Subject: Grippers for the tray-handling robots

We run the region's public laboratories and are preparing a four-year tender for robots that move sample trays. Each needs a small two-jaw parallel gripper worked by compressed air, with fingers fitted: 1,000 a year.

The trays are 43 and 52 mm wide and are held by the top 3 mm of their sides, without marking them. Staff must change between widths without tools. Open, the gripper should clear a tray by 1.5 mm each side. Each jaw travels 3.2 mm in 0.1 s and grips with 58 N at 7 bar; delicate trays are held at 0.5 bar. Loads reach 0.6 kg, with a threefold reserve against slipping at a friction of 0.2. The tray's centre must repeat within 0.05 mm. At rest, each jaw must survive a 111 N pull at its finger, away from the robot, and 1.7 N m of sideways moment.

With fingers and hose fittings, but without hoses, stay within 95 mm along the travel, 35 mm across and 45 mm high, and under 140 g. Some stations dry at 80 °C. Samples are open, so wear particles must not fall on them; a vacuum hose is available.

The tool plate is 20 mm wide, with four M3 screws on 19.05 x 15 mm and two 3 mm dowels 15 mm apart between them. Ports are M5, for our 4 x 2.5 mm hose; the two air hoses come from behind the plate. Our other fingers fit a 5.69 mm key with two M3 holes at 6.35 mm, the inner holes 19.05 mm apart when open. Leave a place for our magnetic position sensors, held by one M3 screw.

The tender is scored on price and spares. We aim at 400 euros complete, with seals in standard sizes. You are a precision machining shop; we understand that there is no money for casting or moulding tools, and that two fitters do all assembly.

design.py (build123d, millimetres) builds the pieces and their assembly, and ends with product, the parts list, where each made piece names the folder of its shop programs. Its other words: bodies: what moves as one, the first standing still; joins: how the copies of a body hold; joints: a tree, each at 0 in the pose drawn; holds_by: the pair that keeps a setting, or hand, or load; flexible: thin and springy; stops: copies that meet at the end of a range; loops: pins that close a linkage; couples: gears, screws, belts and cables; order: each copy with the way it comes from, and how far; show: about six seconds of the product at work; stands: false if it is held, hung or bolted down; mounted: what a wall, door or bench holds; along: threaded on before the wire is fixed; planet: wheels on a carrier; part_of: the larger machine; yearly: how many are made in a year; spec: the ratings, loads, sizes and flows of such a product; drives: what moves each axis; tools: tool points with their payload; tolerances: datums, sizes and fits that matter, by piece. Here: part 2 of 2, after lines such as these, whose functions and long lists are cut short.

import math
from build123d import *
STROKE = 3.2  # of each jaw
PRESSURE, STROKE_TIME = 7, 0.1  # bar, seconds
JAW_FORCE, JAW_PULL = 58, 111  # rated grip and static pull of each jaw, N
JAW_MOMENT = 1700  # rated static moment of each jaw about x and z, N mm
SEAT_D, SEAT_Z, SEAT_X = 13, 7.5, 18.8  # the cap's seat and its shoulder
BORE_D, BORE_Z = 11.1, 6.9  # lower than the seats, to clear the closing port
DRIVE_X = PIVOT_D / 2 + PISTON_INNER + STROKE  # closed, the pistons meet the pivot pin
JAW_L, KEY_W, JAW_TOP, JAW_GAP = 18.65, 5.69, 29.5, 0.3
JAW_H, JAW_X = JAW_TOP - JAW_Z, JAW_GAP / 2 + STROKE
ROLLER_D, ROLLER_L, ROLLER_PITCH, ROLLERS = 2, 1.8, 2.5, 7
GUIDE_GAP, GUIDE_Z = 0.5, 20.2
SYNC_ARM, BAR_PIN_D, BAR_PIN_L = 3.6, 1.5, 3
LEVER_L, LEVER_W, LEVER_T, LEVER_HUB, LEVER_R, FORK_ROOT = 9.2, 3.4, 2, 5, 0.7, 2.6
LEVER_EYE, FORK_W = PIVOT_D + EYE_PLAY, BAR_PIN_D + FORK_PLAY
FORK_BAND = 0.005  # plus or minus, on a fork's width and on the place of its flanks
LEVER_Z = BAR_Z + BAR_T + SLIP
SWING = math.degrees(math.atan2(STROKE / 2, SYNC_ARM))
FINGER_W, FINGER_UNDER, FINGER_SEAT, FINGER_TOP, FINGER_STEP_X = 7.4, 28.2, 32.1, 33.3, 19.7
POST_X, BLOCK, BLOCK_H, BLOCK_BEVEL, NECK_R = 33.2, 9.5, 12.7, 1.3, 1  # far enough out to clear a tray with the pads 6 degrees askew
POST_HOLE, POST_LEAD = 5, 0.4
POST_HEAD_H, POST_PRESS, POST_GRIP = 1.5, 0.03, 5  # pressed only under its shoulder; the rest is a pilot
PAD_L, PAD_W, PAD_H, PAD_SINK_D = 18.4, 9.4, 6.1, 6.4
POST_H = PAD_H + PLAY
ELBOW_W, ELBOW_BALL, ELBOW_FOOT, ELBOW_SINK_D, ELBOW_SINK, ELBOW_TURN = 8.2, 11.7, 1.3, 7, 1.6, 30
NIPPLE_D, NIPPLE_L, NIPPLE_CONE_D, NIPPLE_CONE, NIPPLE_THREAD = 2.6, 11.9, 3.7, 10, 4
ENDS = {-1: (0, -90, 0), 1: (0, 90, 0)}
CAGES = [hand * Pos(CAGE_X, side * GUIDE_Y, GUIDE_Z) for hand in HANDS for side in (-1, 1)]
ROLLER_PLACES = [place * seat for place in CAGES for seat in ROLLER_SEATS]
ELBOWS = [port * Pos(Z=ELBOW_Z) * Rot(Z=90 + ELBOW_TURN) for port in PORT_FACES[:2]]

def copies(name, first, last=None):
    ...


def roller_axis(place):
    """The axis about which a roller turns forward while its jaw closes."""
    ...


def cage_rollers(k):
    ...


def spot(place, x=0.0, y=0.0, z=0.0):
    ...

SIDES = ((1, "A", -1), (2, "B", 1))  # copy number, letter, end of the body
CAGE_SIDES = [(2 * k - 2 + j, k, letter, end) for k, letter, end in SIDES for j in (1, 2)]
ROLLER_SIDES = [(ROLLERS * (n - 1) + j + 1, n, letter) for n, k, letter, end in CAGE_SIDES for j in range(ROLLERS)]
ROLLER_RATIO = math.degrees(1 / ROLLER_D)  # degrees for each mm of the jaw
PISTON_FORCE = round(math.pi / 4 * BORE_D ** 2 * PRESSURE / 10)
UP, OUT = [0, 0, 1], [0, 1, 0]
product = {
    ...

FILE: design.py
    "bodies": {
        "frame": ["Body-1"],
        **{f"jaw {letter}": [f"Jaw-{k}", f"Drive pin-{k}", f"Sync bar-{k}", f"Bar pin-{k}", f"Finger-{k}", f"Pad post-{k}", f"Pad ring-{k}",
                             *copies("Finger screw", 2 * k - 1, 2 * k)] for k, letter, end in SIDES},
        **{f"piston {letter}": [f"Piston-{k}", f"Magnet-{k}", *copies("Piston seal", 2 * k - 1, 2 * k)] for k, letter, end in SIDES},
        "equalizer": ["Equalizer-1"],
        **{f"cage {n}": [f"Roller cage-{n}"] for n, *_ in CAGE_SIDES},
        **{f"roller {r}": [f"Roller-{r}"] for r, *_ in ROLLER_SIDES},
        **{f"pad {letter}": [f"Pad-{k}"] for k, letter, end in SIDES},
    },
    "joins": [
        # both close a room under pressure, and are pressed in wet with anaerobic sealant
        ["Pivot pin-1", "Body-1", "press"],
        ["Passage plug-1", "Body-1", "press"],
        ["Label-1", "Body-1", "glue"],
        *[[f"{a}-{k}", f"{b}-{k}", how] for k in (1, 2) for a, b, how in (
            ("Drive pin", "Jaw", "press"), ("Drive pin", "Sync bar", "press"), ("Bar pin", "Sync bar", "press"),
            ("Pad post", "Finger", "press"), ("Magnet", "Piston", "glue"))],
        *[[f"Retaining ring-{k}", "Body-1", "snap"] for k in (1, 2)],
    ],
    "joints": [
        *[{"name": f"{part} {letter}", "type": "slide", "on": "frame", "moves": f"{part} {letter}", "at": [end * DRIVE_X, 0, z],
           "axis": [-end, 0, 0], "range": [0, STROKE]}
          for part, z in (("jaw", GUIDE_Z), ("piston", BORE_Z)) for k, letter, end in SIDES],
        {"name": "equalizer", "type": "hinge", "on": "frame", "moves": "equalizer", "at": [0, 0, LEVER_Z + LEVER_T / 2], "axis": UP, "range": [0, 2 * SWING]},
        *[{"name": f"cage {n}", "type": "slide", "on": "frame", "moves": f"cage {n}", "at": spot(CAGES[n - 1]), "axis": [-end, 0, 0],
           "range": [0, STROKE / 2]} for n, k, letter, end in CAGE_SIDES],
        *[{"name": f"roller {r}", "type": "hinge", "on": f"cage {n}", "moves": f"roller {r}", "at": spot(ROLLER_PLACES[r - 1]),
           "axis": roller_axis(ROLLER_PLACES[r - 1])} for r, n, letter in ROLLER_SIDES],
        *[{"name": f"pad {letter}", "type": "hinge", "on": f"jaw {letter}", "moves": f"pad {letter}", "at": [end * POST_X, 0, FINGER_TOP + PAD_H / 2],
           "axis": UP, "holds_by": [f"Pad ring-{k}", f"Pad-{k}"]} for k, letter, end in SIDES],
    ],
    "stops": [
        *[{"joint": f"jaw {letter}", "at": 0, "between": [f"Piston-{k}", f"Bore cap-{k}"]} for k, letter, end in SIDES],
        *[{"joint": f"jaw {letter}", "at": STROKE, "between": [f"Piston-{k}", "Pivot pin-1"]} for k, letter, end in SIDES],
    ],
    "loops": [
        *[{"type": "slot", "between": [f"piston {letter}", f"jaw {letter}"], "at": [end * DRIVE_X, 0, BORE_Z], "axis": UP, "along": OUT}
          for k, letter, end in SIDES],
        *[{"type": "slot", "between": ["equalizer", f"jaw {letter}"], "at": [end * STROKE / 2, end * SYNC_ARM, LEVER_Z + LEVER_T / 4], "axis": UP,
           "along": [math.sin(math.radians(SWING)), math.cos(math.radians(SWING)), 0]} for k, letter, end in SIDES],
    ],
    "couples": [
        *[{"follows": f"cage {n}", "drive": f"jaw {letter}", "ratio": 0.5, "between": [cage_rollers(n)[ROLLERS // 2], f"Jaw-{k}"],
           "friction": True, "planet": True} for n, k, letter, end in CAGE_SIDES],
        *[{"follows": f"roller {r}", "drive": f"jaw {letter}", "ratio": ROLLER_RATIO, "between": [f"Roller-{r}", f"Roller way-{1 + (n in (2, 3))}"],
           "friction": True, "planet": True} for r, n, letter in ROLLER_SIDES],
    ],
    "drives": [{"joint": f"jaw {letter}", "by": ["Body-1", f"Piston-{k}"], "rated": JAW_FORCE, "peak": PISTON_FORCE, "speed": STROKE / STROKE_TIME} for k, letter, end in SIDES],
    "tools": [{"on": "Pad-2", "at": [POST_X - PAD_W / 2, 0, FINGER_TOP + PAD_H / 2], "payload_kg": 0.6}],
    "order": [
        {"put": ["Body-1"]},
        {"put": ["Passage plug-1"], "from": [1, 0, 0], "travel": 6},
        {"put": ["Pivot pin-1"], "from": [0, 0, -1], "travel": 20},
        # a setting rod holds each piston from the open end of the bore while its jaw is lowered
        *[step for k, letter, end in SIDES for step in (
            {"group": f"piston {letter}", "steps": [
                {"put": [f"Piston-{k}"]},
                {"put": [f"Magnet-{k}"], "from": OUT, "travel": 6},
                {"put": [f"Piston seal-{2 * k - 1}"], "from": [-1, 0, 0], "travel": 5},
                {"put": [f"Piston seal-{2 * k}"], "from": [1, 0, 0], "travel": 5}]},
            {"put": [f"@piston {letter}"], "from": [end, 0, 0], "travel": 20},
            {"group": f"bar {letter}", "steps": [{"put": [f"Sync bar-{k}"]}, {"put": [f"Bar pin-{k}"], "from": UP, "travel": 5}]},
            {"group": f"jaw {letter}", "steps": [
                {"put": [f"Jaw-{k}"]},
                {"put": [f"@bar {letter}"], "from": [0, 0, -1], "travel": 4},
                {"put": [f"Drive pin-{k}"], "from": [0, 0, -1], "travel": 6}]},
            {"put": [f"@jaw {letter}"], "from": UP, "travel": 24})],
        {"put": ["Equalizer-1"], "from": UP, "travel": 15},
        {"put": copies("Roller way", 1, 2), "from": [1, 0, 0], "travel": 46},
        # the way screws are run down first, and tightened once the preload has seated the ways
        {"put": copies("Way screw", 1, 8), "from": UP, "travel": 6},
        *[{"put": [f"Roller cage-{n}", *cage_rollers(n)], "from": [end, 0, 0], "travel": 22} for n, k, letter, end in CAGE_SIDES],
        {"put": copies("Preload screw", 1, 3), "from": OUT, "travel": 20},
        *[step for k, letter, end in SIDES for step in (
            {"group": f"cap {letter}", "steps": [{"put": [f"Bore cap-{k}"]}, {"put": [f"Cap seal-{k}"], "from": [-end, 0, 0], "travel": 4}]},
            {"put": [f"@cap {letter}"], "from": [end, 0, 0], "travel": 6},
            {"put": [f"Retaining ring-{k}"], "from": [end, 0, 0], "travel": 4})],
        {"put": ["Centre shield-1"], "from": UP, "travel": 6},
        {"put": copies("Side shield", 1, 2), "from": UP, "travel": 6},
        {"put": copies("Shield screw", 1, 8), "from": UP, "travel": 8},
        *[step for k, letter, end in SIDES for step in (
            {"put": [f"End shield-{k}"], "from": [end, 0, 0], "travel": 4},
            {"put": copies("Shield screw", 7 + 2 * k, 8 + 2 * k), "from": [end, 0, 0], "travel": 6})],
        {"put": ["Label-1"], "from": [0, -1, 0], "travel": 4},
        {"put": copies("Gasket", 1, 3), "from": OUT, "travel": 4},
        {"put": ["Purge barb-1"], "from": OUT, "travel": 6},
        *[step for k in (1, 2) for step in (
            {"group": f"elbow {k}", "steps": [
                {"put": [f"Elbow-{k}"]},
                {"put": [f"Elbow nut-{k}"], "from": [-math.sin(math.radians(ELBOW_TURN)), 0, -math.cos(math.radians(ELBOW_TURN))], "travel": 10},
                {"put": [f"Gasket-{3 + k}"], "from": OUT, "travel": 4}]},
            {"put": [f"@elbow {k}"], "from": OUT, "travel": 12},
            {"put": [f"Elbow stud-{k}"], "from": OUT, "travel": 14})],
        *[step for k, letter, end in SIDES for step in (
            {"group": f"post {letter}", "steps": [{"put": [f"Pad post-{k}"]}, {"put": [f"Pad ring-{k}"], "from": [0, 0, -1], "travel": 16}]},
            {"group": f"finger {letter}", "steps": [
                {"put": [f"Finger-{k}"]},
                {"put": [f"Pad-{k}"], "from": UP, "travel": 4},
                {"put": [f"@post {letter}"], "from": UP, "travel": 21}]},
            {"put": [f"@finger {letter}"], "from": UP, "travel": 12},
            {"put": copies("Finger screw", 2 * k - 1, 2 * k), "from": UP, "travel": 10})],
    ],
    "show": [
        {"move": {"jaw A": STROKE}, "seconds": 0.7},
        {"move": {"jaw A": 0}, "seconds": 0.7},
        {"move": {"jaw A": STROKE}, "seconds": 0.7},
        {"move": {"jaw A": 0}, "seconds": 0.7},
        {"move": {"pad A": 90, "pad B": -90}, "seconds": 1},
        {"move": {"jaw A": STROKE}, "seconds": 0.7},
        {"move": {"jaw A": 0}, "seconds": 0.7},
        {"move": {"pad A": 0, "pad B": 0}, "seconds": 1},
    ],
    "part_of": "pick-and-place robot",
    "stands": False,
    "mounted": ["Body-1"],
    "tolerances": {
        "Pad post": {"features": [{"at": [(POST_HOLE + POST_PRESS) / 2, 0, -POST_GRIP / 2], "size": "h7"}]},
        "Equalizer": {"features": [{"at": [end * SYNC_ARM, side * FORK_W / 2, LEVER_T / 2], "place": FORK_BAND} for end in ENDS for side in (-1, 1)]},
    },
    "spec": {
        "grams": 120,
        "size": [2 * POST_X + BLOCK, None, FINGER_TOP + POST_H],
        "mates": [["Body-1", "M5"], ["Body-1", "M3"], ["Jaw-1", "M3"], ["Jaw-2", "M3"]],
        "work": [{"drive": f"piston {letter}", "by": "fluid", "out": f"jaw {letter}", "travel": STROKE, "newtons": JAW_FORCE, "rated": PISTON_FORCE}
                 for k, letter, end in SIDES],
        "loads": [
            {"in": "Body-1", "bar": PRESSURE},
            *[{"on": f"Pad-{k}", "newtons": JAW_FORCE, "way": [end, 0, 0]} for k, letter, end in SIDES],
            *[{"on": f"Finger-{k}", "newtons": force, "way": way, "at": [end * POST_X, 0, FINGER_TOP]} for k, letter, end in SIDES
              for force, way in ((JAW_PULL, UP), (round(JAW_MOMENT / (POST_X - JAW_X - JAW_L / 2)), OUT))],
        ],
        "flows": [
            {"of": "air", "bar": PRESSURE, "in": spot(ELBOWS[1], x=NIPPLE_L - 1), "out": [-DRIVE_X / 4, -BORE_D / 4, BORE_Z], "bore": 1},
            *[{"of": "air", "bar": PRESSURE, "in": spot(ELBOWS[0], x=NIPPLE_L - 1), "out": [end * (SEAT_X - 1), 0, BORE_Z - BORE_D / 3],
               "open": {"jaw A": STROKE}, "bore": 0.6} for end in ENDS],
        ],
    },
}
